An integrator wants a drone that they can fit out for one customer, a big open-cast mine that laser-scans its pit walls every week. Battery machines come home with half the job done, so it's to be a folding hexacopter on a hydrogen fuel cell. We'd build about 40 a year. The mine's safety people have already passed the hydrogen kit, so that's fixed: a 50 V, 2.4 kW air-cooled module (442 x 233 x 128 mm, 4.8 kg, air in at the top, out below), and a 10.8 litre, 350 bar cylinder, 212 mm across and 426 long with its M18 x 1.5 neck.

It has to carry a 5 kg scanner and take off at 25 kg at most. I want an hour in the air with the scanner on, three minutes of power to get down if the fuel cell quits, and thrust of at least 1.8 times the weight for gusts off the walls. The scanner hangs from their 50 mm square quick-release (four M3 threads, 36 mm apart) and reaches 250 mm below it. Rotor shake mustn't blur the scan, and they'll swap scanners, so they need to trim the balance on site. With rotors turning it stays inside a 2.7 m square pad. Folded, it gets 1.3 m square by 850 mm high in the van, and one person must open it without tools. It works outdoors from -5 to 40 °C, in rain to IP43.

We're a small machine shop with two people on assembly. We don't lay up carbon fibre, and there's no money for injection moulds. Aim for under 9,000 euros a set for everything we make ourselves; the bought hydrogen kit eats the rest of the price.

The designer's answer:

**What the brief turns into**

- Hover at 25 kg: 25 × 9.81 / 6 = 41 N a rotor. Gusts ask for 74 N; I size for 84 N.
- Energy: 10.8 L at about 24 g/L is 0.26 kg of hydrogen, or 8.6 kWh. At 50% efficiency that gives 4.3 kWh.
- Landing: 25 kg at 1 m/s is 12.5 J, about 3.1 J a leg.

**1. Rotors between the fuel cell's limit and the pad's**

Propellers of 742 mm sweep 0.432 m² each. Ideal hover power is 254 W a rotor; at 60% overall efficiency the six take 2.5 kW. That is 0.14 kW more than the module gives, and the packs can add it for an hour. Propellers of 600 mm would take 3.1 kW and empty the packs within 20 minutes. Propellers of 900 mm, with the same 67 mm between tips, would span 2.83 m and overhang the pad. The motors sit on an 809 mm radius, so the span is 2.36 m.

Bought 90 mm motors drive the propellers directly. Hover needs about 1.4 N m at 2,500 rpm, against 1.9 lasting. Full throttle takes the 2.8 N m peak, so it is for bursts. The lower of each motor's two 6800 bearings takes the rotor's 84 N of pull.

**2. Arms that fold sideways**

Arms folded down from a hinge 475 mm up would strike the floor, since the motor's rim lies 492 mm beyond it. Removable arms mean twelve plugs to part and mate on every trip. So each arm swings 126° clockwise about a vertical pin, set 24 mm to one side. The price is an order of folding: neighbours must first make way, and the antennas are turned level. The blades fold back along the arms. Friction washers hold them there, and the spin straightens them.

**3. A hinge without rattle**

- Full thrust puts 84 × 0.447 = 37.5 N m across the joint. If the knuckle's two fingers, 16 mm apart, take it alone, each sees 2.35 kN. In double shear that is 61 MPa in the 5 mm hardened stainless pin.
- Two disc springs press the knuckle down with 650 N. This takes up the fork's 0.3 mm of play, and the friction holds a folded arm.
- A sprung pin with a 5° nose wedges the joint faces together. Its 2.5 mm of spare travel takes up 2.5 × tan 5° = 0.22 mm of wear. Each hardened seat is potted with its arm clamped open, which removes the pieces' scatter.

**4. Arms tuned above the rotors**

The arm is a 30 × 38 mm 6063 extrusion, with 2 mm flanks and 1.3 mm top and bottom. Strength is easy: 34 N m at the knuckle's mouth gives 18 MPa, against about 70 that 6063-T6 bears in fatigue. Sideways stiffness decides. From the hinge it is 3EI/L³ = 70 N/mm, which with about 0.55 kg at the tip gives 57 Hz; on the hub I estimate 47 to 53. Hover is 42 Hz. Flanks of 1.3 mm would give 48 Hz from the hinge, and the hub's give would bring that down to hover speed.

The tube rises 57 mm in an S. Its bends have a radius of four tube depths, with 60 mm of straight between them for the bender's clamp.

**5. A hub of two thin sheets**

Two 7075 plates, 1.5 mm above and 1.2 mm below, stand 50 mm apart. Bought-in 2 mm carbon laminate is about as stiff in its plane (2 × 45 against 1.2 × 72 kN/mm) and saves little: 3.1 against 3.4 kg/m². The cost aim settles it for sheet that we can cut ourselves.

On the four arms with legs, a milled truss joins the plates and reaches in to a rail hanger. Without it the module and scanner would hang on bare 1.2 mm sheet.

**6. Cylinder above, module against scanner below**

Under the module only 174 mm remain to the floor, and its air leaves there. The 212 mm cylinder would block the fans and need longer legs. On top, the aircraft is 725 mm high and leaking gas rises clear.

Below, the module sits 172 mm forward and the scanner 167 mm aft: 4.8 × 172 = 826 against 5 × 167 = 835 kg mm. Both clamp to two 16 × 0.8 mm tubes, so the integrator slides the scanner's mount to trim. Without a scanner the module alone moves the balance up to 826 / 19.1 = 43 mm forward, and the front rotors work harder.

At an 8.5 g landing the rear clamps overhang the hangers by 144 mm: 104 N × 144 mm gives 108 MPa in the 7075 rails. Two arches hold the module 38.5 mm below its plate, so air reaches its inlets. The scanner's plate rests on eight silicone dampers, which stand on shoes below it.

**7. Legs for the scanner, feet for the landing**

The coupling's underside is 323 mm up, so the scanner clears the floor by 73 mm. The legs are 25 × 0.6 mm tubes. Each hollow rubber foot should give 12 mm at about 520 N: ½ × 520 × 0.012 = 3.1 J, with nothing to spare. The rubber's stiffness is a guess, so a foot must be pressed and measured, and its hollow made taller if it falls short.

**8. Power and leads in the rain**

Two 22.2 V, 4.75 Ah packs in series hold 211 Wh, 5.0 minutes at 2.54 kW. The power board lies in a closed tub, with a 10 mm lip above the lower plate and a cover with eaves.

Each arm's leads pass through the hinge over rounded horns. A loop in the hub gives the 36 mm that folding takes, and ties keep the pull off the plugs. The hydrogen hose runs outside the hub, from regulator to module.

**Making, at 40 sets a year**

- Plates: routed from sheet and anodised; the hatch lid from phenolic laminate.
- Blocks, knuckles, mounts, trusses, clamps: milled aluminium. The shapes are mostly flat profiles with cross holes.
- Pins, bushes, strikes: turned; the hinge and lock pins and the strikes also hardened and ground.
- Arms: extrusion bent soft on a mandrel, aged, drilled in a jig, painted.
- Webs, caps, tub, trays, cradle: sintered nylon, which needs no mould.
- Legs, rails, masts: 7075 tube, sawn to length and anodised.
- Feet: pressed EPDM, with loose cores for the hollow.
- Bought: hydrogen kit, regulator, motors, blades, speed controllers, packs, autopilot, radios, receivers, dampers, plugs, fasteners.

**Assembly and service**

1. Screw blocks, speed controllers, trusses, spacers and webs to the lower plate; add leg sockets, trays, tub and legs.
2. Dress the rails with module and scanner mount on the bench, where a straight driver reaches the screws. Lift them under the hub.
3. Build the arms with their leads drawn through; pin and lock them to the blocks.
4. Plug and tie the arms' leads while the hub is open, then fit the tub's cover and the top plate.
5. Fit packs, cradle, cylinder, masts and propellers; leak-test the hose.

With the cradle off, the autopilot and radios lift out through the deck's hatch on the tub's cover. A motor or an arm unplugs with the deck closed.

**Check against the brief**

- 5 kg scanner: the mount bears it, at 108 MPa in the rails, or 142 with the mount slid fully aft, against about 500 at yield. Flying with it depends on the next line.
- 25 kg at take-off: missed on present estimates. The budget is 19.1 kg empty and 24.1 loaded, but pieces and cables add up to about 21.6, so 26.6 loaded. Each aircraft must be weighed before it flies, and its scanner kept to what 25 kg leaves: on these figures at most 2.6 kg, since the larger packs below add 0.8 or more, and the rainproofing its own weight. To carry 5 kg, at least 2.4 kg must come off the arms, hub and leads, 0.8 of it for those packs; where, and at what cost in stiffness, has to be worked out.
- One hour: to be tested. 4.3 kWh at 2.5 kW suggests 1.7 hours, but the packs must add about 0.14 kW at 25 kg.
- Three minutes' reserve: met with full packs, 5.0 minutes, or 4.0 without the last fifth of their charge, as long as the module's hybrid converter still works. Missed after an hour at 25 kg, when some 70 Wh, under two minutes, remain. That last fifth can't be counted on under load in the cold, so the hour's 140 Wh and 127 Wh for three minutes ask for 267 / 0.8 = 334 Wh, or packs of at least 7.6 Ah. The scanner and electronics draw too, and 5% more hover power would add 127 Wh, so both must be measured on the bench before the packs are chosen. They also need a diode-guarded path to the power board, past the converter, which the stop key opens too.
- Thrust: not shown. 504 N against 245 N would be 2.05 times, but 84 N a rotor takes 2,500 × √(84 / 41) = 3,580 rpm. At the 3,400 rpm given for the drives, 76 N a rotor makes 1.85 times, too near 1.8 to trust. A thrust stand must settle it at the packs' lowest voltage; if it falls short, the motors need a faster winding.
- Scanner height: met, 73 mm clear at rest. In a landing the feet take 12 mm of that, and the dampers, 11 mm high, can't take the rest.
- Scan blur: to be tested. Full throttle, 57 Hz, passes through the arms' own frequency; a tap test must confirm hover's margin. Gusts will excite the arms, so the dampers' stiffness, not yet set, must put the scanner's own frequency well below the rotors' 30 to 42 Hz, and a trial scan must prove it.
- Trim on site: missed with the scanners that the weight now allows. The mount slides 45 mm aft, to 212 mm, before a clamp meets its hanger, so it balances scanners of 826 / 212 = 3.9 kg and more. A 2.6 kg scanner leaves the balance about 11 mm forward, a lighter one more. Then the module must slide aft too, here to 2.6 × 212 / 4.8 = 115 mm, with slack in its hose and leads.
- Pad: met, 2.36 m of 2.7.
- Van: met, about 1.16 m across with the antennas level, of 1.3, and 725 mm high, of 850.
- Opening without tools: met, with knobs and hands. One person can do it: a lock draws with 25 N, and an arm turns with about 0.7 N m.
- IP43 and -5 to 40 °C: to be tested, but missed at the motors, the fuel cell module and the accessory socket. The motors are open, with windows in their bells, and the module's upward inlet slots are 5.2 mm wide, while the 4 in IP43 bars a 1 mm wire. Motors rated IP43 or better must replace these, and the module needs a fine mesh and a rain hood, carried by its mount since the kit is fixed, and vented at the top so that leaking hydrogen can't gather. The heat and weight of both changes have to be worked out. The 50 V socket opens upward on the top plate, and needs a sealed cap.
- Cost: not costed. Sheet plates, extruded arms and sintered nylon serve it, but every made piece must be priced against the 9,000 euros before release.
- Two people for 40 sets a year: not shown; assembly of the first set must be timed.

**Too heavy for its scanner, too little left to land**

None of these changes is in the model that follows. The packs and their path hold up any flight; the weight, the motors, the socket's cap, the module's mesh and hood, and its slide hold up delivery to the mine.

design.py (build123d, millimetres) builds the pieces and their assembly, and ends with product, the parts list, where each made piece names the folder of its shop programs. Part 1 of 4:

FILE: design.py
"""Folding hexacopter with a 2.4 kW hydrogen fuel cell: arms locked open, blades stowed, cylinder valve toward +x."""

import math

from build123d import *


# Heights over the floor
Z_FLOOR, HUB_GAP = 450, 50
PLATE, TOP_PLATE = 1.2, 1.5
PLATE_BREAK = 0.2  # the hub plates' edges are broken on both faces, for the leads that lie on them and for the hand
Z_BELLY = Z_FLOOR - PLATE
Z_ROOF = Z_FLOOR + HUB_GAP
Z_DECK = Z_ROOF + TOP_PLATE
Z_ROOT = Z_FLOOR + HUB_GAP / 2
Z_RAIL, Z_CELL, Z_TANK = 378, 250, 617

# Screw sizes: clearance hole, tap drill, pilot for a thread-forming screw
CLEAR3, CLEAR4, CORE3, CORE4, CORE5, PILOT = 3.4, 4.5, 2.5, 3.3, 4.2, 2.3
SMALL_CLEAR, SMALL_PILOT = 2.5, 1.7

# Gaps a side: a bonded seat, a dry seat on drawn tube, a printed seat
GLUE_GAP, SLIP_GAP, PRINT_GAP = 0.2, 0.1, 0.25

# Hub; places on a star point are (along its arm, across it)
ARM_ANGLES = (30, 90, 150, 210, 270, 330)
LEG_ANGLES, MAST_ANGLES = (30, 150, 210, 330), (90, 270)
LAMP_ANGLES, AERIAL_ANGLES = (30, 330), (90, 150, 210, 270)
BAY_ANGLES, SIDE_BAYS = (0, 60, 120, 180, 240, 300), (60, 120, 240, 300)
STAR_R, STAR_CORNER, STAR_FLANK, BAY_APEX, BAY_R = 361, 10, 20, 184, 105
BAY_HALF = 30 + STAR_FLANK
WEB_SCREWS, WEB_INNER = ((313, 30.5), (263, 48.5), (208, 74)), (191, 59)
WEB_INSET, WEB_WALL, WEB_RIM, WEB_BOSS, WEB_END = 0.5, 1.5, (5.5, 1.5), (7.5, 11), 166
WEB_WINDOWS = ((84, 13, 30), (136, 13, 30))  # distance from the bay's apex, width, height
WEB_PORT, WEB_PANEL, WEB_PANEL_AT, WEB_PANEL_ANGLE = (34, 30), (28, 41, 1.7), 110, 22  # sunk panels on the flanks and in the bend
SPACER_D, SPACER_ROW, SPACER_CORNER, SPACER_SIDE = 5, (197, 266, 301), 231, (207, 43)
SPACER_BREAK, SPACER_TAP, SPACER_DRILL = 0.3, 8, 10
# On each leg's star point a truss takes the place of the spacers, and reaches in over the speed controller to a rail hanger
BEAM_T, BEAM_BAR, BEAM_POST, BEAM_TOE, BEAM_CORNER, BEAM_PORTAL = 6, 2.5, 6, (10, 5), 2.1, 20
SMALL_WINDOW = ((275, 17), (289, 17), (303, 25), (293, 30))
MIDDLE_WINDOW = ((229, 28), (244, 20), (273, 36), (255, 42))
DIAMOND_WINDOW = ((196, 48), (212, 37), (236, 50), (215, 59))
LONG_WINDOW = ((214, 17), (234, 17), (274, 36), (256, 42))
WEDGE_WINDOW = ((215, 39), (235, 45), (236, 54), (226, 54))
END_WINDOWS = (((167, 52), (182, 62), (197, 98), (172, 80)), ((183, 27), (203, 27), (204, 40), (183, 40)))
FLOOR_WINDOWS = ((0, 106, 116, 40), (86, 106, 40, 40), (141, 0, 34, 84))  # middle and size, round the tub
COOLING_WINDOW, FLOOR_WINDOW_R = (28, 36), 6  # under each speed controller
WINDOW_R, LID, LID_T = 1.7, (234, 282, 4), 0.8
HATCH, LID_SCREWS = (210, 258, 24), ((112, -10), (22, 136))
# Each arm's leads part at latching plugs over a finger window in the lower plate. Ties anchor them behind the plugs,
# and between the ties and the hinge an upright loop gives the 36 mm that folding takes
PLUGS_AT, LOOM_TIE_AT, TIE_PITCH, LOOP, LOOP_LOW = 215, 235, 7, (232, 292), 8
PHASE_LANES, TIP_LANES, PLUG_WINDOW = (-26, -20, -14.5), (-12.5, -8.5), (212.5, -22, 35, 28)  # the window's middle and size
PHASE_LEAD_D, PHASE_PLUG, TIP_LEAD_D, TIP_PLUG, PLUG_POLES = 6, (11.9, 6.8, 26), 3, (6.4, 6.4, 22), 7
SOCKET_AT, SOCKET_BODY, SOCKET_H, SOCKET_PITCH = (85, -166), (33, 15, 5), 5, 40
BUTTON_AT, BUTTON_D = ((174, 15), (174, -15)), 12  # arming key and stop key

# Arm hinge; its origin is the middle of the joint face
HINGE_R, PIVOT_Y, FOLD = 362, -24, 126
BLOCK_L, BLOCK_SIDE, BLOCK_WALL, BLOCK_SOLE, BLOCK_ROOF, BLOCK_CORNER = 48, 21, 18, 5, 4, 8
BLOCK_SCREWS = tuple((x, y) for x in (-12, -42) for y in (-15, 15))
KEY_WAY, KEY_FLOOR, BLOCK_POCKET, BLOCK_NOTCH = 20, 4, (12.5, 22, 5.5), 8
EYE_R, RELIEF_R = 6, 2.6
FINGER_LOW, FINGER_HIGH, FINGER_PLAY, SLOT_Y, SLOT_X = 4, 12, 0.3, -15.5, -23
FORK_LEAD = (2, 0.7)  # length and flare of the lead-in at the mouth of each slot
HEEL, HEEL_R = (-5, -11), 2  # the ends of the heel's flat, along the arm from the pivot, when folded
PIN_D, PIN_PLAY, PIN_NECK, PIN_PROUD, PIN_SLOT, PIN_TAIL = 5, 0.04, 8, 2, (1.2, 1.5), 9
BUSH_D, BUSH_GAP, BUSH_FLANGE, BUSH_BREAK, BUSH_L = 7, 0.04, (10, 1), 0.4, FINGER_HIGH - FINGER_LOW - 0.2
# The knuckle has FINGER_PLAY in its fork. Two nested disc springs draw the pin's shoulder down on it with 650 N, which takes
# that play up; 0.7 N m of friction holds a folded arm
DISC, DISC_CONE, DISC_COUNT, PIN_WASHER = (5.2, 10, 0.5), 0.06, 2, (5.3, 10, 1)
Z_THRUST = FINGER_HIGH + BUSH_FLANGE[1]
# Each horn turns the leads through half the fold, on three diameters of the thicker one; the throat passes their plugs
CABLE_WINDOW, CABLE_Z, LINING, LINING_BACK, FUNNEL, HORN_R, HORN_PEG = (24, 10, 4.2), 12.8, 0.8, 0.1, 0.5, 15, (5.6, 5)
CABLE_WAY = (*[size - 2 * (GLUE_GAP + LINING) for size in CABLE_WINDOW[:2]], CABLE_WINDOW[2] - GLUE_GAP - LINING)
HORN_L, THROAT_Y = HORN_R * math.sin(math.radians(FOLD / 2)), HORN_R * (1 - math.cos(math.radians(FOLD / 2))) - CABLE_WAY[0] / 2
PEG_Y = THROAT_Y - 3
SLEEVE_L, SLEEVE_FLOOR, SLEEVE_WALL = 42, 4, 2
RIB_SLOTS, RIB_SLOT_W, RIB_SLOT_Z, RIB_SPINE, CROSS_BOLT_X = (19, 27.5, 36), 5, 7.5, 12, 27.5
BOLT_SEAT = (6.2, 1)
TONGUE_L, TONGUE_H, TONGUE_IN, TONGUE_OUT, TONGUE_PLAY = 18.5, 13, 6, 22, 0.3
LOCK_X, LOCK_STROKE, LOCK_GUIDE, LOCK_BORE, LOCK_RAMP = -11.5, 6.3, 4.5, 7, (5, 3.4)  # the ramp's depth and its floor's width
LOCK_COLLAR, LOCK_COLLAR_D, LOCK_ROD, LOCK_STEM, LOCK_THREAD_L = 1.5, 6.7, 4.6, 4, 4.5
# The tapered nose bears on one flank of an offset seat and wedges the joint faces together; its reserve takes up 0.22 mm.
# The strike is potted in its seat, and cures with the arm clamped against its stop and the pin at rest, so the reserve is left for wear
LOCK_TAPER, LOCK_CONE, LOCK_DRAW, LOCK_RESERVE, STRIKE_D, STRIKE_GAP, STRIKE_L = 5, 4, 0.25, 2.5, 8, 0.1, 8.5
# Should the taper back off by 1 mm, a parallel pilot takes the load and nothing pushes the pin further; a groove in the stem then shows
LOCK_PILOT, LOCK_BACK, LOCK_BREAK, LOCK_MARK = 2, 1, 0.4, (1, 0.3)
CAP_THREAD, CAP_CORE, CAP_IN, CAP_RELIEF, CAP_HEX, CAP_HEX_H, CAP_END = 10, 9, 8, 1.6, 12, 11, 1.5
KNOB_D, KNOB_L, KNOB_NECK, KNOB_NECK_L, KNOB_GAP = 11, 7.5, 6.5, 3.5, LOCK_RESERVE + 0.3
SPRING_D, SPRING_WIRE, SPRING_COILS, SPRING_FREE = 6.6, 0.8, 8.5, 22.5  # 12 N at rest, which draws the joint with 0.9 N m; 25 N drawn
LOCK_FLOOR, STRIKE_Y = TONGUE_IN + LOCK_GUIDE, TONGUE_IN - TONGUE_PLAY
LOCK_REST, SPRING_SEAT = LOCK_FLOOR + LOCK_RESERVE, TONGUE_OUT + CAP_HEX_H - CAP_END
SPRING_L = SPRING_SEAT - LOCK_REST - LOCK_COLLAR
KNOB_Y = TONGUE_OUT + CAP_HEX_H + KNOB_GAP

ARM_W, ARM_H, ARM_BEVEL, ARM_EDGE, ARM_R = 30, 38, 4, 1.5, 5  # ARM_R: the corners of what goes round it
ARM_WALL, ARM_FLANK = 1.3, 2  # thick flanks put the first sideways mode at 57 Hz, 47 to 53 on the hub, over the rotors' 30 to 42 in descent and hover
ARM_START, ARM_BEND_AT, ARM_END = HINGE_R + SLEEVE_FLOOR, 431, 828
ARM_RISE, ARM_BEND, ARM_BEND_R = 57, 26, 4 * ARM_H
ARM_SLANT = (ARM_RISE - 2 * ARM_BEND_R * (1 - math.cos(math.radians(ARM_BEND)))) / math.sin(math.radians(ARM_BEND))
ARM_LEVEL_AT = ARM_BEND_AT + 2 * ARM_BEND_R * math.sin(math.radians(ARM_BEND)) + ARM_SLANT * math.cos(math.radians(ARM_BEND))
LEAD_HOLE_AT, LEAD_HOLE_D, MOTOR_PLUG_AT = 686, 14, 751
GROMMET_D, GROMMET_BORE, GROMMET_GROOVE, GROMMET_FLANGE, MEMBRANE = 18, 11, 1.5, 2, (6.5, 0.8)  # the membrane's hole and thickness
Z_TIP = Z_ROOT + ARM_RISE
SLEEVE_W, SLEEVE_H = (size + 2 * (GLUE_GAP + SLEEVE_WALL) for size in (ARM_W, ARM_H))

# Arm tip; heights from the tube's centre line
MOTOR_R = 809
MOUNT_L, MOUNT_DECK, MOUNT_CHEEK, MOUNT_DROP, MOUNT_WINDOW, MOUNT_BORE = 38, 4, 2, 15, 11, 18
MOUNT_SCREW_X, MOUNT_SCREW_Z, MOUNT_CORNER, MOUNT_SINK = 13, 11, 5, 9.2
MOUNT_W = ARM_W + 2 * (SLIP_GAP + MOUNT_CHEEK)
PLUG_W, PLUG_H, PLUG_R = ARM_W - 2 * (ARM_FLANK + GLUE_GAP), ARM_H - 2 * (ARM_WALL + GLUE_GAP), 5
INSERT_L, INSERT_LOW, INSERT_POCKET = 33, 7.5, (19, 20, 3.5)
TIP_CAP_T, TIP_PLUG_L, TIP_SCREW, LAMP_Z = 3, 11, (-6, -5), -4.5
TIP_POCKET, LAMP_BOARD, LENS_D, LENS_H, SMA_HOLE = (12, 17), (11, 16, 1.6), 9, 7, 6.7
LAMP_SEAT, LENS_ROUND, TIP_FRAME = -1.5, 3.5, (23, 26, 2, 1)
AERIAL_L, AERIAL_D, AERIAL_OUT, BELLY_AERIAL_AT, BELLY_AERIAL_L = 170, 11, 10, (72, -168), 125

# Motor, 36 slots and 42 poles; heights from its base
Z_MOTOR = Z_TIP + ARM_H / 2 + MOUNT_DECK
MOTOR_D, MOTOR_H, MOTOR_BASE_D, MOTOR_BASE_H, STATOR_D, STATOR_Z = 90, 27, 47, 5.5, 80, (8, 18)
MOTOR_SCREWS = tuple((x, y) for x in (-13, 13) for y in (-7.5, 7.5))  # four M4 on a 30 mm circle
PROP_SCREWS = tuple((x, y) for x in (-8.1, 8.1) for y in (-8.1, 8.1))  # four M3 on a 23 mm circle
BEARING, BEARING_Z = (10, 19, 5), (1.5, 16)  # 6800
SPIGOT_D, SPIGOT_H, SPIGOT_PLAY = 10, 3, 0.04  # centres the propeller

# Folding propeller, 742 x 234; heights from the bell's top
Z_PROP = Z_MOTOR + MOTOR_H
BLADE_PIVOT, BLADE_TOE, BLADE_ROOT_D, BLADE_ROOT_T = 27, 2.8, 24, 6
YOKE_T, YOKE_D, YOKE_POST_D, YOKE_POST_H = 3.5, 32, 22, 8
WASHER, BLADE_PIN_D, BLADE_PIN_FLANGE, BLADE_PIN_SPIGOT = (8.2, 22, 1.6), 8, (10.5, 1), 1.5
# The bridge slides on the pins. Each screw clamps it on a blade's root through one light disc spring, with 210 N: tightened flat, then let back 30 degrees.
# The friction holds a stowed blade and lets the spin straighten it; once the spring lies flat, the screw bears the flapping moment
BLADE_DISC = (5.2, 10, 0.4)
BRIDGE_T, BRIDGE_END_R, BRIDGE_MID_R, BRIDGE_SLOT, BRIDGE_DISH = 3, 12, 15, (36, 6.5, 6), (14, 1)
Z_BLADE = YOKE_POST_H + WASHER[2] + BLADE_ROOT_T / 2
Z_BRIDGE = YOKE_POST_H + 2 * WASHER[2] + BLADE_ROOT_T
Z_DISH = Z_BRIDGE + BRIDGE_T - BRIDGE_DISH[1]
BLADE_ROWS = (  # from the pivot: station, leading and trailing edge across, their heights, thickness
    (6, 9.5, -9.5, 0, 0, 5), (20, 11, -13, 0.5, -1.5, 5.4), (42, 13, -28, 3, -8.5, 6), (70, 14, -41, 4.5, -14, 6),
    (100, 14, -45, 4.5, -13.5, 5.6), (140, 14, -41, 4, -8.5, 4.8), (180, 14, -32, 4, -4.3, 4), (220, 13.5, -25, 4, -1.8, 3.2),
    (260, 13.5, -20, 4, -0.4, 2.7), (290, 13.5, -16.5, 4, 0.5, 2.3), (310, 13.5, -14.5, 4, 0.8, 2), (322, 12.5, -14, 2.5, -0.3, 1.8),
    (333, 6, -13.5, -5, -7, 1.5), (344, -5, -13, -15, -16, 1))

LEG_TOP_R, LEG_D, LEG_WALL, FOOT_AT, FOOT_D, FOOT_L, FOOT_SEAT, FOOT_ROUND = 333.5, 25, 0.6, (310, 283), 33, 52, 25, 14
SOCKET_D, SOCKET_L, SOCKET_ROOF, SOCKET_BOLT, SOCKET_SCREW_R = 31, 38, 8, 24, 6
SOCKET_GROOVES, GROOVE_DEPTH = ((13, 3), (SOCKET_BOLT - 4, 8), (32, 3)), 1  # start and width; the cross bolt's head and nut lie in the wide one
SOCKET_SLOT, SOCKET_SLOT_AT = (18, 6), 23
FOOT_BOLT, FOOT_BOLT_SEAT, FOOT_FLAT, SCALLOP, SCALLOP_PITCH = 33, 9, 15, (25, 9, 1.2), 20
# The rubber foot's toe is hollow, and gives 12 mm at 520 N, a landing at 1 m/s; the leg stands on a steel ring, whose whole face lies on rubber
FOOT_SOLE, FOOT_VENT, FOOT_RING = 3, 3, (18, LEG_D, 1)
FOOT_HOLLOW = FOOT_RING[0] / 2  # the hollow's radius
SOCKET_FLAT = SOCKET_D / 2 - GROOVE_DEPTH
LEG_RUN = Vector(*FOOT_AT, FOOT_D / 2) - Vector(LEG_TOP_R, 0, Z_BELLY).rotate(Axis.Z, LEG_ANGLES[0])
LEG_LEAN = LEG_RUN.get_angle(Vector(0, 0, -1))
LEG_HEADING = math.degrees(math.atan2(LEG_RUN.Y, LEG_RUN.X))
LEG_HEADINGS = (LEG_HEADING, 180 - LEG_HEADING, 180 + LEG_HEADING, -LEG_HEADING)
TOE_Z = FOOT_ROUND + (FOOT_D / 2 - FOOT_ROUND) * math.sin(math.radians(LEG_LEAN))
LEG_L = round((Z_BELLY - TOE_Z) / math.cos(math.radians(LEG_LEAN)) + FOOT_ROUND - FOOT_SEAT - FOOT_RING[2] - SOCKET_ROOF, 1)

RAIL_D, RAIL_WALL, RAIL_L, RAIL_Y, RAIL_BREAK = 16, 0.8, 650, 70, 0.4
RING_D, RING_PLAY, RING_LEAD, SLIT, EAR_W, EAR_L, EAR_SCREW = 23, 0.15, 0.5, 1.5, 12, 19, 14
HANGER_R, HANGER_T, HANGER_W, HANGER_SCREW = RAIL_Y / math.sin(math.radians(LEG_ANGLES[0])), 7, 40, 14
HANGER_X = HANGER_R * math.cos(math.radians(LEG_ANGLES[0]))
RAIL_PLUG, RAIL_PLUG_BITE = (1.5, 10, 1.2), 0.2  # head, depth and skin
CLAMP_T, CLAMP_DROP, CLAMP_W, CLAMP_SCREW = 7, 36, 20, 5.5
Z_CLAMP = Z_RAIL - CLAMP_DROP

# Power module and its mount
CELL_X, CELL_W, CELL_L, CELL_H, CELL_WALL, CELL_BEVEL = 172, 196, 442, 104, 2, 13
CELL_POD, CELL_FAN_Y, CELL_RING_D, CELL_RING_H = 37, 122, 160, 24
CELL_SLOTS, CELL_SLOT_PITCH, CELL_SLOT_W, CELL_SLOT_ROWS = 16, 9.6, 5.2, ((32, 95), (100, 161), (166, 213))
CELL_TERMINALS = (-42, -14, 14, 42)  # output plus and minus, pack plus and minus
CELL_PORTS = (-21, -7, 7, 21)  # stop button, hydrogen, pressure transducer, data
POD_Y, POD_SIZE, POD_SCREW, POD_WELL = 126, (116, 68), (-112, 33), (8, 194)  # a screw's place; its well's diameter and floor
CELL_SEAM, CELL_SEAM_X, CELL_SEAM_Y, CELL_PANEL, CELL_STRIP = (0.8, 0.5), 79, 199, (158, 54), (8, 60, 2.4)
CELL_PLATE, CELL_CLAMP_X, CELL_HATCH = (160, 180, 8), 70, (104, 92, 12)
ARCH_Y, ARCH_W, ARCH_T, ARCH_TOP, ARCH_FOOT, ARCH_END, ARCH_PAD = 56, 8, 6.5, 60, 80, 90, 5
ARCH_SCREW, ARCH_FOOT_SCREW = 42, 85  # a driver passes the rail hangers
ARCH_H = Z_CLAMP - TOP_PLATE - Z_CELL - CELL_H / 2
MAIN_LEAD_D, PACK_LEAD_D = 6.5, 5  # 8 and 10 AWG
GRIP, GRIP_BAR, GRIP_SEAT, GRIP_BITE = (126, 11, 9), (104, 7), 2.5, 0.4  # the cord grip over the module's terminals
GRIP_FEET, GRIP_SCREWS = ((-58, 5.5), (58, 5.5)), (-28, 0, 28)

# Payload mount
PAYLOAD_X, PAYLOAD_CLAMP_X, SHOE_T, SHOE_L, SHOE_W, SHOE_WINDOW = -167, 98, 4, 42, 40, (13, 14)
DAMPER_D, DAMPER_H, DAMPER_IN, DAMPER_Y = 17, 11, 24, 10
PAYLOAD_T, RELEASE, RELEASE_SCREW = 2, (50, 50, 30), 18
Z_PAYLOAD = Z_CLAMP + DAMPER_H

# Buffer packs, across the star points that carry the masts
PACK, PACK_R, PACK_X = (136, 46, 45), 246, -25
TRAY_T, TRAY_PAD, TRAY_LIP, TRAY_PLAY, TRAY_SCREWS = 2, 8.5, 12, 0.5, tuple((x, y) for x in (-39, 39) for y in (-10, 10))
STRAP_W, STRAP_T, PACK_STRAP_X = 20, 1.2, 30  # the straps lie evenly about the pack's middle
Z_PACK = Z_BELLY - TRAY_PAD - TRAY_T
PACK_PLUG, PACK_PLUG_PITCH, FUSE = (29, 56, 14), 14, (14, 60, 18)
PLUG_X, PLUG_Y, FUSE_ROUND, FUSE_TIES = 180, 66, 3, (-15, 15)
LINK_X, PLUG_Z = PLUG_X - PACK_PLUG_PITCH / 2, Z_BELLY - FUSE[2] / 2

# Electronics
# The tub is a closed bucket. It hangs in the lower plate, and its lip and lid keep out the water that runs over that plate
TUB_TOP, TUB_BOTTOM, TUB_H, TUB_WALL, TUB_R, TUB_PLAY = (200, 156), (180, 140), 44, 1.5, 14, 0.3
TUB_LIP, TUB_EAVES, TUB_RIB, TUB_RIB_Y, NOTCH_PLAY = 10, 3, 15, 12, 0.3
TUB_SCREWS = tuple((x, y) for x in (-106, 106) for y in (-61, 61))  # beside the beams' toes, where the plate is stiff
COVER_SCREWS, COVER_INSERT = tuple((x, y) for x in (-92.5, 92.5) for y in (-70.5, 70.5)), (4, 5.7)
COVER_CLEAR = 4  # wide, for the scatter of two printed pieces
TUB_PORT_Z, COVER_PORTS = 26, ((-28, 44), (-28, -44))
BOARD, BOARD_LIFT = (140, 124, 2), 8
BOARD_HOLES = tuple((x, y) for x in (-65, 65) for y in (-57, 57))
DRIVE_PLUGS = ((42, 50, 90), (0, 54, 180), (-42, 50, 270), (-42, -50, 270), (0, -54, 0), (42, -50, 90))  # place, and heading of plus
PLUG_PITCH, PLUG_TOP, ACCESSORY_PLUG, MAIN_LUGS = 7.2, 16, (21, -50), ((58, 14), (58, -14))  # XT60 plugs and M6 lugs
LUG_ROWS, LUG_PITCH, LUG_HOLE = 5, 2.54, 1.475  # the pins of a 250 A press-fit terminal
DRIVE_LEAD_D, ACCESSORY_LEAD_D, LAMP_NOTCH_Y = 3.5, 5, 36
# Each voltage has a JST family of its own: GH for the autopilot, XH for 12 V, VH for 24 V, PH for the lamps
SERVICE_X, SERVICE_Y = -64, {"radio 1": 40, "radio 2": 30, "autopilot": 16, "payload": -8, "backup": -25, "lamp 1": -41, "lamp 2": -48.5}
Z_BOARD, Z_PORT, Z_LIP = Z_BELLY - TUB_H + BOARD_LIFT, Z_BELLY - TUB_H + TUB_PORT_Z, Z_FLOOR + TUB_LIP
Z_UNITS = Z_LIP + TUB_WALL
ESC, ESC_R, ESC_SCREW = (36, 66, 18), 171, 24
PILOT_BOX, PILOT_SCREW, RADIO, RADIO_X, RADIO_SCREW = (95, 45, 14), 38, (36, 58, 16), 78, 20
PORT_X, PORT_Y = 33, 13  # the autopilot's six keyed sockets

# Cylinder and cradle
TANK_R, TANK_BODY, TANK_DOME, BOOT_T, BOOT_RIM = 106, 118, 86, 2, 56
WRAP_T, LINER_T = 4, 2
NECK_D, NECK_END, NECK_THREAD, NECK_STEM = 32, 222, 18, 22  # M18 x 1.5
HOSE_D, GAS_WAY, SENSOR_LEAD_D, WRAP_AT, WRAP_PITCH = 6, 3.6, 4, (286, 0, 410), 5.4
SADDLE_X, SADDLE_W, SADDLE_T, SADDLE_RIB, SADDLE_PAD, SADDLE_LEAD = 96, 36, 3.2, 3.5, 2, 4  # foam pads take the cylinder's scatter and growth
FRAME_Y, FRAME_T, FRAME_TOP, FRAME_END, FRAME_EYE = 135, 5, 8, -36, (56, -3, 15, 9)  # the eyes' place and size
FRAME_BAYS = (((-34, -14), (34, -14), (0, -62)), ((46, -14), (94, -14), (94, -36), (30, -77), (14, -59)))
TRUNNION_Z, TRUNNION_R, TRUNNION_Y, TRUNNION_WALL, TRUNNION_LEAD = -90, 19, 158, 2.5, 3
BRACKET_W, BRACKET_IN, BRACKET_OUT, BRACKET_T, BRACKET_BOLT = 76, 143, 182, 7, (29, 173)
BRACKET_FOOT, BRACKET_DISH = Z_TANK + TRUNNION_Z - TRUNNION_R - Z_DECK, 2

MAST_R, MAST_D, MAST_WALL, MAST_SEAT, MAST_L = 243, 7, 1, 12, 160
MAST_FOOT_T, MAST_POST_D, MAST_POST_H, MAST_SCREW = 3, 14, 32, (213, 16)
MAST_LEAD_D, MAST_TIES, TIE = 3, (565, 610), (2.5, 1)
HEAD_D, HEAD_L, HEAD_DISH, HEAD_SEAT, PUCK_D, PUCK_H = 15, 62, (34, 3), 35, 68, 16
HEAD_HOLLOW = 11
HEAD_CONE, HEAD_COLLAR = 8, (25, 4, 13)  # the collar's diameter, foot and top
Z_HEAD = Z_DECK + MAST_SEAT + MAST_L - HEAD_SEAT

UP = (Align.CENTER, Align.CENTER, Align.MIN)
DOWN = (Align.CENTER, Align.CENTER, Align.MAX)


def turned(point, angle):
    """A place in plan, turned about the centre."""
    x, y, _ = Vector(*point[:2]).rotate(Axis.Z, angle)
    return (x, y, *point[2:])


def flipped(points, side=-1):
    return [(x, side * y) for x, y in points]


def rounded(points, radius):
    """A polygon with all its corners rounded."""
    face = Face(Wire.make_polygon(points))
    face = face if face.normal_at().Z > 0 else -face
    return face.fillet_2d(radius, face.vertices())


def belted(*circles):
    """The outline drawn taut round circles (x, y, radius), against the clock. A negative radius is a hollow corner."""
    runs, edges = [], []
    for (x, y, r), (u, v, s) in zip(circles, circles[1:] + circles[:1]):
        out = math.atan2(v - y, u - x) - math.acos((r - s) / math.hypot(u - x, v - y))
        normal = Vector(math.cos(out), math.sin(out))
        runs.append((Vector(x, y) + normal * r, Vector(u, v) + normal * s))
    for (start, end), (after, _) in zip(runs, runs[1:] + runs[:1]):
        edges.append(Edge.make_line(start, end))
        if (after - end).length > 1e-6:
            edges.append(Edge.make_tangent_arc(end, end - start, after))
    return Face(Wire(edges))


def section(*points):
    """Half the section of a round piece, as (radius, height)."""
    return Face(Wire.make_polygon([(r, 0, z) for r, z in points]))


def blind_tap(d, core, thread, drilled):
    """A tapped blind hole below z = 0, with its drill's point."""
    return Solid.revolve(section((0, 0), (d / 2, 0), (d / 2, -thread), (core / 2, -thread), (core / 2, -drilled), (0, -drilled - 0.18 * core)), 360, Axis.Z)


def tube(d, wall, length):
    with BuildPart() as piece:
        with BuildSketch():
            Circle(d / 2)
            Circle(d / 2 - wall, mode=Mode.SUBTRACT)
        extrude(amount=length)
    return piece.part


# ---------------------------------------------------------------- hub

def on_points(points, angles=ARM_ANGLES):
    return [turned(p, a) for a in angles for p in points]


def toward_mast(angle):
    """The side of a leg's star point that faces a mast."""
    return 1 if angle in LEG_ANGLES[::2] else -1


BLOCK_HOLES = on_points([(HINGE_R + x, y) for x, y in BLOCK_SCREWS])
WEB_HOLES = on_points([*WEB_SCREWS, *flipped(WEB_SCREWS)])
WEB_INNER_HOLES = [turned((WEB_INNER[0], s * WEB_INNER[1]), bay - 30 * s) for bay in SIDE_BAYS for s in (1, -1)]
BEAM_POSTS = sorted((*SPACER_ROW, SPACER_CORNER))
BEAM_HOLES = on_points([(r, 0) for r in BEAM_POSTS], LEG_ANGLES)
ROW_HOLES = on_points([(r, 0) for r in SPACER_ROW], MAST_ANGLES) + [turned(flipped([SPACER_SIDE], toward_mast(a))[0], a) for a in LEG_ANGLES]
LID_HOLES = on_points(LID_SCREWS, (0, 180))
DECK_HOLES, SPACER_HOLES = BEAM_HOLES + ROW_HOLES, ROW_HOLES + LID_HOLES
TIE_HOLES = (on_points([(LOOM_TIE_AT, lanes[0] + s * TIE_PITCH / 2) for lanes in (PHASE_LANES, TIP_LANES) for s in (1, -1)])
             + [(LINK_X + s * (FUSE[0] + TIE[1]) / 2, y) for y in FUSE_TIES for s in (1, -1)])
BRACKET_HOLES = on_points([(-BRACKET_BOLT[0], BRACKET_BOLT[1]), BRACKET_BOLT], (0, 180))
MAST_HOLES = on_points([MAST_SCREW, *flipped([MAST_SCREW])], MAST_ANGLES)
SOCKET_HOLES = [(SOCKET_AT[0] + s * SOCKET_PITCH / 2, SOCKET_AT[1]) for s in (-1, 1)]
LEG_SCREWS = on_points([(SOCKET_SCREW_R, 0)], (0, 120, 240))
LEG_HOLES = [tuple(Vector(turned((LEG_TOP_R, 0), a)) + Vector(turned(p, h)))[:2] for a, h in zip(LEG_ANGLES, LEG_HEADINGS) for p in LEG_SCREWS]
HANGERS = [(x, y) for y in (RAIL_Y, -RAIL_Y) for x in (HANGER_X, -HANGER_X)]
HANGER_HOLES = [(x, y + s * HANGER_SCREW) for x, y in HANGERS for s in (-1, 1)]
TRAY_HOLES = [(x, s * PACK_R + y) for s in (1, -1) for x, y in TRAY_SCREWS]
ESC_HOLES = on_points([(ESC_R, -ESC_SCREW), (ESC_R, ESC_SCREW)])
UNIT_HOLES = [(-PILOT_SCREW, 0), (PILOT_SCREW, 0)] + on_points([(RADIO_X, -RADIO_SCREW), (RADIO_X, RADIO_SCREW)], (0, 180))
TOP_DRILLS = {CLEAR3: WEB_HOLES + WEB_INNER_HOLES + DECK_HOLES + LID_HOLES + MAST_HOLES + SOCKET_HOLES, CLEAR4: BLOCK_HOLES + BRACKET_HOLES,
              BUTTON_D + 0.2: list(BUTTON_AT)}
LOWER_DRILLS = {CLEAR3: WEB_HOLES + DECK_HOLES + LID_HOLES + HANGERS + HANGER_HOLES + TRAY_HOLES + ESC_HOLES + TIE_HOLES + list(TUB_SCREWS),
                CLEAR4: BLOCK_HOLES + LEG_HOLES, SMA_HOLE: [BELLY_AERIAL_AT]}


def star():
    """Six blunt points with round bays between them."""
    flank = math.radians(STAR_FLANK)
    apex_x, apex_y = turned((BAY_APEX, 0), 30)
    x = STAR_R - STAR_CORNER
    y = apex_y - (x - apex_x) * math.tan(flank) - STAR_CORNER / math.cos(flank)
    bay = (*turned((BAY_APEX + BAY_R / math.sin(math.radians(BAY_HALF)), 0), 30), -BAY_R)
    return belted(*on_points([(x, -y, STAR_CORNER), (x, y, STAR_CORNER), bay]))


def windows(shapes, angle, side):
    return [rounded([turned(p, angle) for p in flipped(shape, side)], WINDOW_R) for shape in shapes]


def make_top_plate():
    cut_outs = [w for a in MAST_ANGLES for s in (1, -1) for w in windows((SMALL_WINDOW, MIDDLE_WINDOW, DIAMOND_WINDOW), a, s)]
    for a in LEG_ANGLES:
        cut_outs += windows((SMALL_WINDOW, LONG_WINDOW, WEDGE_WINDOW), a, toward_mast(a))
        cut_outs += windows((SMALL_WINDOW, MIDDLE_WINDOW, DIAMOND_WINDOW), a, -toward_mast(a))
    cut_outs += [w for a in (0, 180) for s in (1, -1) for w in windows(END_WINDOWS, a, s)]
    outline = star()
    with BuildPart() as plate:
        with BuildSketch():
            add(outline)
            add(cut_outs, mode=Mode.SUBTRACT)
            RectangleRounded(*HATCH, mode=Mode.SUBTRACT)
            with Locations(SOCKET_AT):
                RectangleRounded(SOCKET_BODY[0] + 0.6, SOCKET_BODY[1] + 0.6, SOCKET_BODY[2], mode=Mode.SUBTRACT)
            for d, places in TOP_DRILLS.items():
                with Locations(*places):
                    Circle(d / 2, mode=Mode.SUBTRACT)
        extrude(amount=TOP_PLATE)
    return plate.part


def make_lower_plate():
    cut_outs = [w for a in ARM_ANGLES for s in (1, -1) for w in windows((SMALL_WINDOW,), a, s)]
    cut_outs += [w for a in LEG_ANGLES for w in windows((MIDDLE_WINDOW,), a, 1)]
    cut_outs += [w for a in ARM_ANGLES if a in MAST_ANGLES or toward_mast(a) < 0 for w in windows((DIAMOND_WINDOW,), a, 1)]
    cut_outs += [w for a in (0, 180) for s in (1, -1) for w in windows(END_WINDOWS[1:], a, s)]
    outline = star()
    with BuildPart() as plate:
        with BuildSketch():
            add(outline)
            add(cut_outs, mode=Mode.SUBTRACT)
            RectangleRounded(TUB_TOP[0] + 2 * TUB_PLAY, TUB_TOP[1] + 2 * TUB_PLAY, TUB_R + TUB_PLAY, mode=Mode.SUBTRACT)
            for x, y, *size in FLOOR_WINDOWS:
                with Locations(*{(a * x, b * y) for a in (1, -1) for b in (1, -1)}):
                    RectangleRounded(*size, FLOOR_WINDOW_R, mode=Mode.SUBTRACT)
            with PolarLocations(ESC_R, len(ARM_ANGLES), ARM_ANGLES[0]):
                RectangleRounded(*COOLING_WINDOW, FLOOR_WINDOW_R, mode=Mode.SUBTRACT)
            with Locations(*[Rot(0, 0, a) * Pos(PLUG_WINDOW[:2]) for a in ARM_ANGLES]):
                RectangleRounded(*PLUG_WINDOW[2:], FLOOR_WINDOW_R, mode=Mode.SUBTRACT)
            for d, places in LOWER_DRILLS.items():
                with Locations(*places):
                    Circle(d / 2, mode=Mode.SUBTRACT)
        extrude(amount=PLATE)
    return plate.part


def make_hatch_lid():
    """Keeps the rain off the electronics."""
    with BuildPart() as lid:
        with BuildSketch():
            RectangleRounded(*LID)
            with Locations(*LID_HOLES):
                Circle(CLEAR3 / 2, mode=Mode.SUBTRACT)
        extrude(amount=LID_T)
    return lid.part


def bay_band(inset, width):
    """A strip along the bay's edge, which opens toward +x from its apex at the origin."""
    half = math.radians(BAY_HALF)
    with BuildSketch() as band:
        with BuildLine():
            middle = inset + width / 2
            end = turned((WEB_END, middle), BAY_HALF)
            FilletPolyline(end, (-middle / math.sin(half), 0), *flipped([end]), radius=BAY_R + middle)
            offset(amount=width / 2)
        make_face()
    return band.sketch


def web_flank(side):
    return Plane((0, 0, HUB_GAP / 2), x_dir=turned((1, 0, 0), side * BAY_HALF), z_dir=turned((0, 1, 0), side * BAY_HALF))


def web_panels(margin, band):
    """What lies of a band within the four sunk panels, grown by a margin."""
    centre = Vector(BAY_R / math.sin(math.radians(BAY_HALF)), 0, HUB_GAP / 2)
    radii = [Vector(turned((-1, 0, 0), side * WEB_PANEL_ANGLE)) for side in (1, -1)]
    planes = [Plane(centre + radius * BAY_R, x_dir=radius.cross(Vector(0, 0, 1)), z_dir=radius) for radius in radii]
    with BuildPart() as panels:
        for plane in planes + [web_flank(side) * Pos(WEB_PANEL_AT, 0) for side in (1, -1)]:
            with BuildSketch(plane):
                RectangleRounded(WEB_PANEL[0] + 2 * margin, WEB_PANEL[1] + 2 * margin, 6 + margin)
            extrude(amount=8, both=True)
        extrude(band, amount=HUB_GAP, dir=(0, 0, 1), mode=Mode.INTERSECT)
    return panels.part


def make_side_web():
    in_bay = lambda p: (turned(p, -30)[0] - BAY_APEX, turned(p, -30)[1])
    posts = [in_bay(p) for p in WEB_SCREWS]
    posts, inner = posts + flipped(posts), [in_bay(WEB_INNER), *flipped([in_bay(WEB_INNER)])]
    wall, rim, sunk = bay_band(WEB_INSET, WEB_WALL), bay_band(WEB_INSET, WEB_RIM[0]), WEB_INSET + WEB_PANEL[2]
    backs, hollows = web_panels(WEB_WALL, bay_band(WEB_INSET + 0.5, WEB_PANEL[2] + WEB_WALL - 0.5)), web_panels(0, bay_band(-1, sunk + 1))
    with BuildPart() as web:
        extrude(wall, amount=HUB_GAP, dir=(0, 0, 1))
        for z in (0, HUB_GAP - WEB_RIM[1]):
            extrude(Pos(0, 0, z) * rim, amount=WEB_RIM[1], dir=(0, 0, 1))
        add(backs)
        with Locations(*[(*p, z) for p in posts for z in (0, HUB_GAP - WEB_BOSS[1])]):
            Cylinder(WEB_BOSS[0] / 2, WEB_BOSS[1], align=UP)
        with BuildSketch(Plane.XY.offset(HUB_GAP)):  # ears for the inner screws
            for post, ear in zip(posts[2::3], inner):
                SlotCenterPoint(tuple((Vector(post) + Vector(ear)) / 2), ear, 3)
            with Locations(*inner):
                Circle(WEB_BOSS[0] / 2)
        extrude(amount=-WEB_BOSS[1])
        add(hollows, mode=Mode.SUBTRACT)
        for side in (1, -1):
            with BuildSketch(web_flank(side)):
                for at, w, h in WEB_WINDOWS:
                    with Locations((at, 0)):
                        RectangleRounded(w, h, 5.5)
            extrude(amount=12, both=True, mode=Mode.SUBTRACT)
        with BuildSketch(Plane.YZ.offset(20)):
            with Locations((0, HUB_GAP / 2)):
                RectangleRounded(*WEB_PORT, 6)
        extrude(amount=20, mode=Mode.SUBTRACT)
        with Locations(*posts):
            Cylinder(PILOT / 2, 9.5, align=UP, mode=Mode.SUBTRACT)
        with Locations(*[(*p, HUB_GAP) for p in posts + inner]):
            Cylinder(PILOT / 2, 9.5, align=DOWN, mode=Mode.SUBTRACT)
    return web.part


def make_spacer():
    """Round M3 spacer, tapped at both ends."""
    tapped = blind_tap(3, CORE3, SPACER_TAP, SPACER_DRILL)
    with BuildPart() as spacer:
        Cylinder(SPACER_D / 2, HUB_GAP, align=UP)
        chamfer(spacer.edges().filter_by(GeomType.CIRCLE), SPACER_BREAK)
        with Locations(Rot(180, 0, 0), Pos(0, 0, HUB_GAP)):
            add(tapped, mode=Mode.SUBTRACT)
    return spacer.part


def make_hanger_beam():
    """Drawn lying flat: x runs outward from the hanger's middle, y = 0 stands on the lower plate."""
    posts, half, r = [p - HANGER_R for p in BEAM_POSTS], BEAM_POST / 2, BEAM_CORNER
    leg_out = ESC_R - ESC[0] / 2 - 1 - HANGER_R
    leg_in, knee, toe = leg_out - BEAM_POST, BEAM_PORTAL + 2 * BEAM_BAR, -BEAM_TOE[0] / 2
    outline = belted((toe, 0, 0), (leg_out, 0, 0), (leg_out + r, BEAM_PORTAL - r, -r), (posts[0] - half - r, BEAM_PORTAL - r, -r), (posts[0] - half, 0, 0),
                     (posts[-1] + half, 0, 0), (posts[-1] + half, HUB_GAP, 0), (posts[0] - half, HUB_GAP, 0), (leg_in + 1, knee, 1),
                     (leg_in - r, BEAM_TOE[1] + r, -r), (toe, BEAM_TOE[1], 0))
    low, high, skew = BEAM_BAR, HUB_GAP - BEAM_BAR, BEAM_BAR * 0.6
    bays = [((leg_out, BEAM_PORTAL + BEAM_BAR), (posts[0] - half, BEAM_PORTAL + BEAM_BAR), (posts[0] - half, high - 1))]
    for a, b in zip(posts, posts[1:]):
        a, b = a + half, b - half
        bays += [((a, low), (b - skew, low), (a, high - 1.6 * skew)), ((b, high), (a + skew, high), (b, low + 1.6 * skew))]
    cut_outs, tapped = [rounded(bay, r) for bay in bays], blind_tap(3, CORE3, SPACER_TAP, SPACER_DRILL)
    with BuildPart() as beam:
        with BuildSketch():
            add(outline)
            add(cut_outs, mode=Mode.SUBTRACT)
        extrude(amount=BEAM_T / 2, both=True)
        with Locations(*[Location((x, y, 0), (turn, 0, 0)) for x in posts for y, turn in ((0, 90), (HUB_GAP, -90))]):
            add(tapped, mode=Mode.SUBTRACT)
        with Locations(Plane.XZ):
            Cylinder(CLEAR3 / 2, 3 * BEAM_TOE[1], mode=Mode.SUBTRACT)
    return beam.part


# ---------------------------------------------------------------- arm hinge

BLOCK_TAP, BLOCK_DRILL, KEY_X = 8, 9.2, LEG_TOP_R - HINGE_R
FINGER_SLOTS = ((FINGER_LOW - FINGER_PLAY, Z_THRUST + FINGER_PLAY), (-Z_THRUST, FINGER_PLAY - FINGER_LOW))  # the lowest face is the thrust face
LEG_SLOT_HALF = math.radians(60 + LEG_ANGLES[0] - LEG_HEADING)


def make_hinge_block():
    relief_y = PIVOT_Y + EYE_R + RELIEF_R + 0.01
    outline = belted((3 - BLOCK_L, PIVOT_Y + 3, 3), (-EYE_R - RELIEF_R, PIVOT_Y - RELIEF_R, -RELIEF_R), (0, PIVOT_Y, EYE_R),
                     (0, relief_y, -RELIEF_R), (0, relief_y + RELIEF_R + 0.01, 0),
                     (-BLOCK_CORNER, BLOCK_SIDE - BLOCK_CORNER, BLOCK_CORNER), (3 - BLOCK_L, BLOCK_SIDE - 3, 3))
    tapped = blind_tap(4, CORE4, BLOCK_TAP, BLOCK_DRILL)
    with BuildPart() as block:
        extrude(outline, amount=HUB_GAP / 2, both=True)
        with BuildSketch(Plane.XZ):  # open to the rear, for the harness
            with Locations((-BLOCK_WALL - BLOCK_L / 2, (BLOCK_SOLE - BLOCK_ROOF) / 2)):
                RectangleRounded(BLOCK_L, HUB_GAP - BLOCK_SOLE - BLOCK_ROOF, BLOCK_CORNER)
        extrude(amount=BLOCK_L, both=True, mode=Mode.SUBTRACT)
        with BuildSketch(Plane.XZ.offset(-SLOT_Y)):  # slots for the knuckle's fingers; their floor is the folded stop
            for low, high in FINGER_SLOTS:
                lead, flare = EYE_R - FORK_LEAD[0], FORK_LEAD[1]
                Polygon((SLOT_X, low), (lead, low), (EYE_R, low - flare), (2 * EYE_R, low - flare),
                        (2 * EYE_R, high + flare), (EYE_R, high + flare), (lead, high), (SLOT_X, high), align=None)
        extrude(amount=20, mode=Mode.SUBTRACT)
        with Locations((0, STRIKE_Y, 0)):  # room for the lock's tongue
            Box(2 * BLOCK_WALL + 4, BLOCK_SIDE, TONGUE_H + 2 * TONGUE_PLAY, align=(Align.CENTER, Align.MIN, Align.CENTER), mode=Mode.SUBTRACT)
        with BuildSketch(Plane.XZ.offset(-STRIKE_Y)):  # the ramp that lifts the lock pin
            SlotCenterToCenter(LOCK_RAMP[1], 2 * LOCK_RAMP[0], rotation=90)
        extrude(amount=LOCK_RAMP[0] - 0.1, taper=45, mode=Mode.SUBTRACT)
        with Locations(Plane.XZ.offset(-STRIKE_Y) * Pos(LOCK_X - LOCK_DRAW, 0)):
            Cylinder(STRIKE_D / 2, STRIKE_L, align=UP, mode=Mode.SUBTRACT)
        with BuildSketch(Plane.YZ):
            with Locations((0, CABLE_Z), (0, -CABLE_Z)):
                RectangleRounded(*CABLE_WINDOW)
        extrude(amount=-BLOCK_WALL - BLOCK_CORNER, mode=Mode.SUBTRACT)
        with Locations((0, PIVOT_Y)):
            Hole(PIN_D / 2)
        with Locations((0, PIVOT_Y, FINGER_HIGH)):  # the pin's shoulder passes the upper finger
            Cylinder(PIN_NECK / 2, HUB_GAP, align=UP, mode=Mode.SUBTRACT)
        with BuildSketch():  # the roof is forked, which lets a driver reach the leg's screws
            SlotCenterPoint((KEY_X - KEY_WAY, 0), (KEY_X, 0), KEY_WAY)
        extrude(amount=HUB_GAP / 2, mode=Mode.SUBTRACT)
        with Locations((KEY_X, 0, KEY_FLOOR - HUB_GAP / 2)):  # the screws bear on this floor
            Cylinder(KEY_WAY / 2, HUB_GAP, align=UP, mode=Mode.SUBTRACT)
        with BuildSketch(Plane.XY.offset(HUB_GAP / 2), Plane.XY.offset(-HUB_GAP / 2)):  # lightening
            with Locations((-BLOCK_WALL / 2, 0)):
                RectangleRounded(*BLOCK_POCKET[:2], 3)
        extrude(amount=BLOCK_POCKET[2], both=True, mode=Mode.SUBTRACT)
        with BuildSketch():
            with Locations((-BLOCK_L, 0)):
                RectangleRounded(2 * BLOCK_NOTCH, KEY_WAY, BLOCK_NOTCH - 1)
        extrude(amount=-HUB_GAP / 2, mode=Mode.SUBTRACT)
        with BuildSketch(Plane.XY.offset(-HUB_GAP / 2)):  # their slots suit a leg that leans to either side
            with Locations((KEY_X, 0)):
                with PolarLocations(SOCKET_SCREW_R * math.cos(LEG_SLOT_HALF), 3, 60):
                    SlotCenterToCenter(2 * SOCKET_SCREW_R * math.sin(LEG_SLOT_HALF), CLEAR4, rotation=90)
        extrude(amount=KEY_FLOOR, mode=Mode.SUBTRACT)
        with Locations(*BLOCK_SCREWS[2:]):
            Hole(2)
        for turn in (0, 180):
            with Locations(*[Location((x, y, HUB_GAP / 2 * (-1 if turn else 1)), (turn, 0, 0)) for x, y in BLOCK_SCREWS[:2]]):
                add(tapped, mode=Mode.SUBTRACT)
    return block.part

def make_knuckle():
    side, root = SLEEVE_W / 2, SLOT_Y + RELIEF_R
    heel = [turned((x, SLOT_Y - PIVOT_Y - HEEL_R), FOLD) for x in HEEL]
    finger = belted((2, root, 0), (0, root, 0), (-RELIEF_R, SLOT_Y, -RELIEF_R), (0, PIVOT_Y, EYE_R), *[(x, PIVOT_Y + y, HEEL_R) for x, y in heel],
                    (15, -side - RELIEF_R, -RELIEF_R), (16, -side, 0), (16, root, 0))
    tongue = belted((1 - TONGUE_L, TONGUE_IN + 1, 1), (2, TONGUE_IN, 0), (14, TONGUE_IN, 0), (14, side, 0), (12, side + 4, -4),
                    (-5, TONGUE_OUT - 4, 4), (1 - TONGUE_L, TONGUE_OUT - 1, 1))
    with BuildPart() as knuckle:
        with BuildSketch(Plane.YZ):
            RectangleRounded(SLEEVE_W, SLEEVE_H, ARM_R + GLUE_GAP + SLEEVE_WALL)
        extrude(amount=SLEEVE_L)
        for z in (FINGER_LOW, -FINGER_HIGH):
            extrude(Pos(0, 0, z) * finger, amount=FINGER_HIGH - FINGER_LOW)
        extrude(tongue, amount=TONGUE_H / 2, both=True)
        with BuildSketch(Plane.YZ.offset(SLEEVE_FLOOR)):
            RectangleRounded(ARM_W + 2 * GLUE_GAP, ARM_H + 2 * GLUE_GAP, ARM_R + GLUE_GAP)
        extrude(amount=SLEEVE_L, mode=Mode.SUBTRACT)
        with BuildSketch(Plane.YZ):
            with Locations((0, CABLE_Z), (0, -CABLE_Z)):
                RectangleRounded(*CABLE_WINDOW)
        extrude(amount=SLEEVE_FLOOR, mode=Mode.SUBTRACT)
        for s in (1, -1):  # lightening slots wrap round the four corners
            with BuildSketch(Plane.XZ.offset(s * RIB_SPINE)):
                with Locations(*[(x, up * (RIB_SLOT_Z + 10)) for x in RIB_SLOTS for up in (1, -1)]):
                    SlotOverall(20, RIB_SLOT_W, rotation=90)
            extrude(amount=s * side, mode=Mode.SUBTRACT)
        with BuildSketch(Plane.XZ):
            with Locations((RIB_SLOTS[0] + 1, 0), (RIB_SLOTS[-1], 0)):
                SlotOverall(7.5, RIB_SLOT_W)
            with Locations((CROSS_BOLT_X, 0)):
                Circle(CLEAR3 / 2)
        extrude(amount=SLEEVE_W, both=True, mode=Mode.SUBTRACT)
        with Locations(Plane.XZ.offset(-side) * Pos(CROSS_BOLT_X, 0)):
            Cylinder(BOLT_SEAT[0] / 2, BOLT_SEAT[1], align=UP, mode=Mode.SUBTRACT)
        with Locations((0, PIVOT_Y)):
            Hole(BUSH_D / 2)
        with Locations(Plane.XZ.offset(-TONGUE_OUT) * Pos(LOCK_X, 0)):
            Cylinder(PIN_D / 2, TONGUE_OUT - TONGUE_IN, align=UP, mode=Mode.SUBTRACT)
            Cylinder(CAP_CORE / 2, TONGUE_OUT - LOCK_FLOOR, align=UP, mode=Mode.SUBTRACT)
            Cylinder(CAP_THREAD / 2, CAP_IN + 1, align=UP, mode=Mode.SUBTRACT)  # M10 x 1
    return knuckle.part


def horn():
    """What a bush's way has on the pivot's side, from the joint face at x = 0 on."""
    with BuildPart() as round_side:
        with Locations((HORN_L, THROAT_Y - HORN_R)):
            Cylinder(HORN_R, CABLE_WINDOW[1])
    return round_side.part


def cable_bush(length):
    """Lines a hinge's window, and is funnelled at both ends. As the arm folds, the leads lie round the horn."""
    (w, h, r), round_side = CABLE_WINDOW, horn()
    with BuildPart() as way:
        with BuildSketch(Plane.YZ):
            RectangleRounded(*CABLE_WAY)
        extrude(amount=length)
        for x, inward in ((0, 1), (length, -1)):
            with BuildSketch(Plane.YZ.offset(x)):
                RectangleRounded(CABLE_WAY[0] + 2 * FUNNEL, CABLE_WAY[1] + 2 * FUNNEL, CABLE_WAY[2] + FUNNEL)
            with BuildSketch(Plane.YZ.offset(x + inward * 2 * FUNNEL)):
                RectangleRounded(*CABLE_WAY)
            loft(ruled=True)
        add(round_side, mode=Mode.SUBTRACT)
    with BuildPart() as bush:
        with BuildSketch(Plane.YZ):
            RectangleRounded(w - 2 * GLUE_GAP, h - 2 * GLUE_GAP, r - GLUE_GAP)
        extrude(amount=length)
        add(way.part, mode=Mode.SUBTRACT)
    return bush.part


def make_block_bush():
    return cable_bush(BLOCK_WALL)


def make_knuckle_bush():
    """Behind the sleeve's floor only the horn goes on into the tube; the lead is tied to its peg, so that folding pulls on the loop alone."""
    ring, round_side = cable_bush(SLEEVE_FLOOR - 2 * LINING_BACK), horn()
    with BuildPart() as bush:
        with BuildSketch(Plane.YZ.offset(2 * FUNNEL)):
            RectangleRounded(*CABLE_WAY)
        extrude(amount=HORN_L - 2 * FUNNEL)
        add(round_side, mode=Mode.INTERSECT)
        add(ring)
        with Locations(Plane.YZ.offset(HORN_L) * Pos(PEG_Y, 0)):
            Cylinder(HORN_PEG[0] / 2, HORN_PEG[1], align=UP)
        chamfer(bush.edges().sort_by(Axis.X)[-1], 1)
    return bush.part


PIN_TOP, PIN_FOOT = HUB_GAP / 2 + PIN_PROUD - Z_THRUST, -HUB_GAP / 2 - Z_THRUST - PIN_WASHER[2]
PIN_END = PIN_FOOT - PIN_TAIL


def make_pivot_pin():
    """Its shoulder lies on z = 0 and bears on the upper bush; the M5 tail takes the disc springs and their nut."""
    r, neck = (PIN_D - PIN_PLAY) / 2, (PIN_NECK - PIN_PLAY) / 2
    with BuildPart() as pin:
        revolve(section((0, PIN_TOP), (neck - 0.4, PIN_TOP), (neck, PIN_TOP - 0.4), (neck, 0), (r, 0), (r, PIN_END + 0.5), (r - 0.5, PIN_END), (0, PIN_END)))
        with Locations((0, 0, PIN_TOP)):
            Box(2 * PIN_NECK, *PIN_SLOT, align=DOWN, mode=Mode.SUBTRACT)
    return pin.part


def make_disc_spring(size=DISC):
    """DIN 2093, pressed to three quarters of its travel; the rim lies on z = 0."""
    bore, rim, t = size[0] / 2, size[1] / 2, size[2]
    with BuildPart() as disc:
        revolve(section((rim, 0), (rim, t), (bore, t + DISC_CONE), (bore, DISC_CONE)))
    return disc.part


def make_pivot_washer():
    return tube(PIN_WASHER[1], (PIN_WASHER[1] - PIN_WASHER[0]) / 2, PIN_WASHER[2])


def make_hinge_bush():
    """Bonded, so that the eye bears no hoop stress and rain finds no gap between the two metals."""
    r, bore, flange, top = (BUSH_D - BUSH_GAP) / 2, PIN_D / 2, BUSH_FLANGE[0] / 2, BUSH_FLANGE[1]
    with BuildPart() as bush:
        revolve(section((bore, top), (flange - BUSH_BREAK, top), (flange, top - BUSH_BREAK), (flange, 0), (r, 0),
                        (r, 0.6 - BUSH_L), (r - 0.3, -BUSH_L), (bore, -BUSH_L)))
    return bush.part


LOCK_SHOULDER = LOCK_COLLAR + SPRING_L - LOCK_STROKE
LOCK_NECK, LOCK_RELIEF = KNOB_Y - LOCK_REST, 1.5
NOSE_ROOT, NOSE_SLOPE = TONGUE_IN - LOCK_REST, math.tan(math.radians(LOCK_TAPER))
NOSE_R, NOSE_END = (PIN_D - PIN_PLAY) / 2 - LOCK_CONE * NOSE_SLOPE, NOSE_ROOT - LOCK_CONE - LOCK_PILOT
STRIKE_MOUTH, STRIKE_CONE = (PIN_D - PIN_PLAY) / 2 - TONGUE_PLAY * NOSE_SLOPE + LOCK_DRAW, LOCK_CONE - TONGUE_PLAY - LOCK_BACK
STRIKE_THROAT, MARK_AT = STRIKE_MOUTH - STRIKE_CONE * NOSE_SLOPE, LOCK_NECK - KNOB_GAP - LOCK_BACK


def make_lock_pin():
    """Its collar's underside lies on z = 0; the shoulder meets the cap at the end of the stroke."""
    r, collar, rod, stem, end = (PIN_D - PIN_PLAY) / 2, LOCK_COLLAR_D / 2, LOCK_ROD / 2, (LOCK_STEM - PIN_PLAY) / 2, LOCK_NECK + LOCK_THREAD_L
    with BuildPart() as pin:
        revolve(section((0, NOSE_END), (NOSE_R - LOCK_BREAK, NOSE_END), (NOSE_R, NOSE_END + LOCK_BREAK), (NOSE_R, NOSE_END + LOCK_PILOT), (r, NOSE_ROOT), (r, 0),
                        (collar, 0), (collar, LOCK_COLLAR), (rod, LOCK_COLLAR), (rod, LOCK_SHOULDER), (stem, LOCK_SHOULDER), (stem, LOCK_NECK),
                        (1.15, LOCK_NECK), (1.15, LOCK_NECK + LOCK_RELIEF), (1.5, LOCK_NECK + LOCK_RELIEF), (1.5, end - 0.4), (1.1, end), (0, end)))
        with Locations((0, 0, MARK_AT)):
            Cylinder(collar, LOCK_MARK[0], align=DOWN, mode=Mode.SUBTRACT)
            Cylinder(stem - LOCK_MARK[1], LOCK_MARK[0], align=DOWN)
    return pin.part


def make_lock_strike():
    """The lock pin's hardened seat: a taper, then the pilot's bore. Its mouth lies on z = 0."""
    r = STRIKE_D / 2 - STRIKE_GAP
    with BuildPart() as strike:
        revolve(section((STRIKE_MOUTH, 0), (r, 0), (r, 0.4 - STRIKE_L), (r - 0.4, -STRIKE_L), (STRIKE_THROAT, -STRIKE_L), (STRIKE_THROAT, -STRIKE_CONE)))
    return strike.part


def make_lock_spring():
    return tube(SPRING_D, SPRING_WIRE, SPRING_L)


def make_lock_cap():
    """Hollow, for the spring."""
    r = CAP_THREAD / 2
    with BuildPart() as cap:
        with BuildSketch():
            RegularPolygon(CAP_HEX / 2, 6, major_radius=False)
        extrude(amount=CAP_HEX_H)
        revolve(section((0, 0), (r - 0.7, 0), (r - 0.7, -CAP_RELIEF), (r, -CAP_RELIEF), (r, 0.6 - CAP_IN), (r - 0.6, -CAP_IN), (0, -CAP_IN)))
        Hole(LOCK_STEM / 2)
        with Locations((0, 0, CAP_HEX_H - CAP_END)):
            Cylinder(LOCK_BORE / 2, CAP_IN + CAP_HEX_H, align=DOWN, mode=Mode.SUBTRACT)
    return cap.part


KNOB_TAP, KNOB_DRILL = 5.3, 6.1


def make_lock_knob():
    r, neck = KNOB_D / 2, KNOB_NECK / 2
    tapped = blind_tap(3, CORE3, KNOB_TAP, KNOB_DRILL)
    with BuildPart() as knob:
        revolve(section((0, 0), (neck, 0), (neck, KNOB_NECK_L), (r - 0.5, KNOB_NECK_L), (r, KNOB_NECK_L + 0.5), (r, KNOB_L - 0.8), (r - 0.8, KNOB_L), (0, KNOB_L)))
        add(tapped, rotation=(180, 0, 0), mode=Mode.SUBTRACT)
    return knob.part


# ---------------------------------------------------------------- arm

ARM_DRILLS = {CLEAR3: [(HINGE_R + CROSS_BOLT_X - ARM_START, 0), *[(MOTOR_R + s * MOUNT_SCREW_X - ARM_START, ARM_RISE + MOUNT_SCREW_Z) for s in (-1, 1)]],
              SMALL_CLEAR: [(ARM_END + TIP_SCREW[0] - ARM_START, ARM_RISE + TIP_SCREW[1])]}


def arm_outline(w, h, bevel):
    return rounded([(s * x, s * y) for s in (1, -1) for x, y in ((w / 2, bevel - h / 2), (w / 2, h / 2 - bevel), (w / 2 - bevel, h / 2), (bevel - w / 2, h / 2))], ARM_EDGE)


def arm_section():
    with BuildSketch() as profile:
        add(arm_outline(ARM_W, ARM_H, ARM_BEVEL))
        add(arm_outline(ARM_W - 2 * ARM_FLANK, ARM_H - 2 * ARM_WALL, ARM_BEVEL - 1), mode=Mode.SUBTRACT)
    return profile.sketch
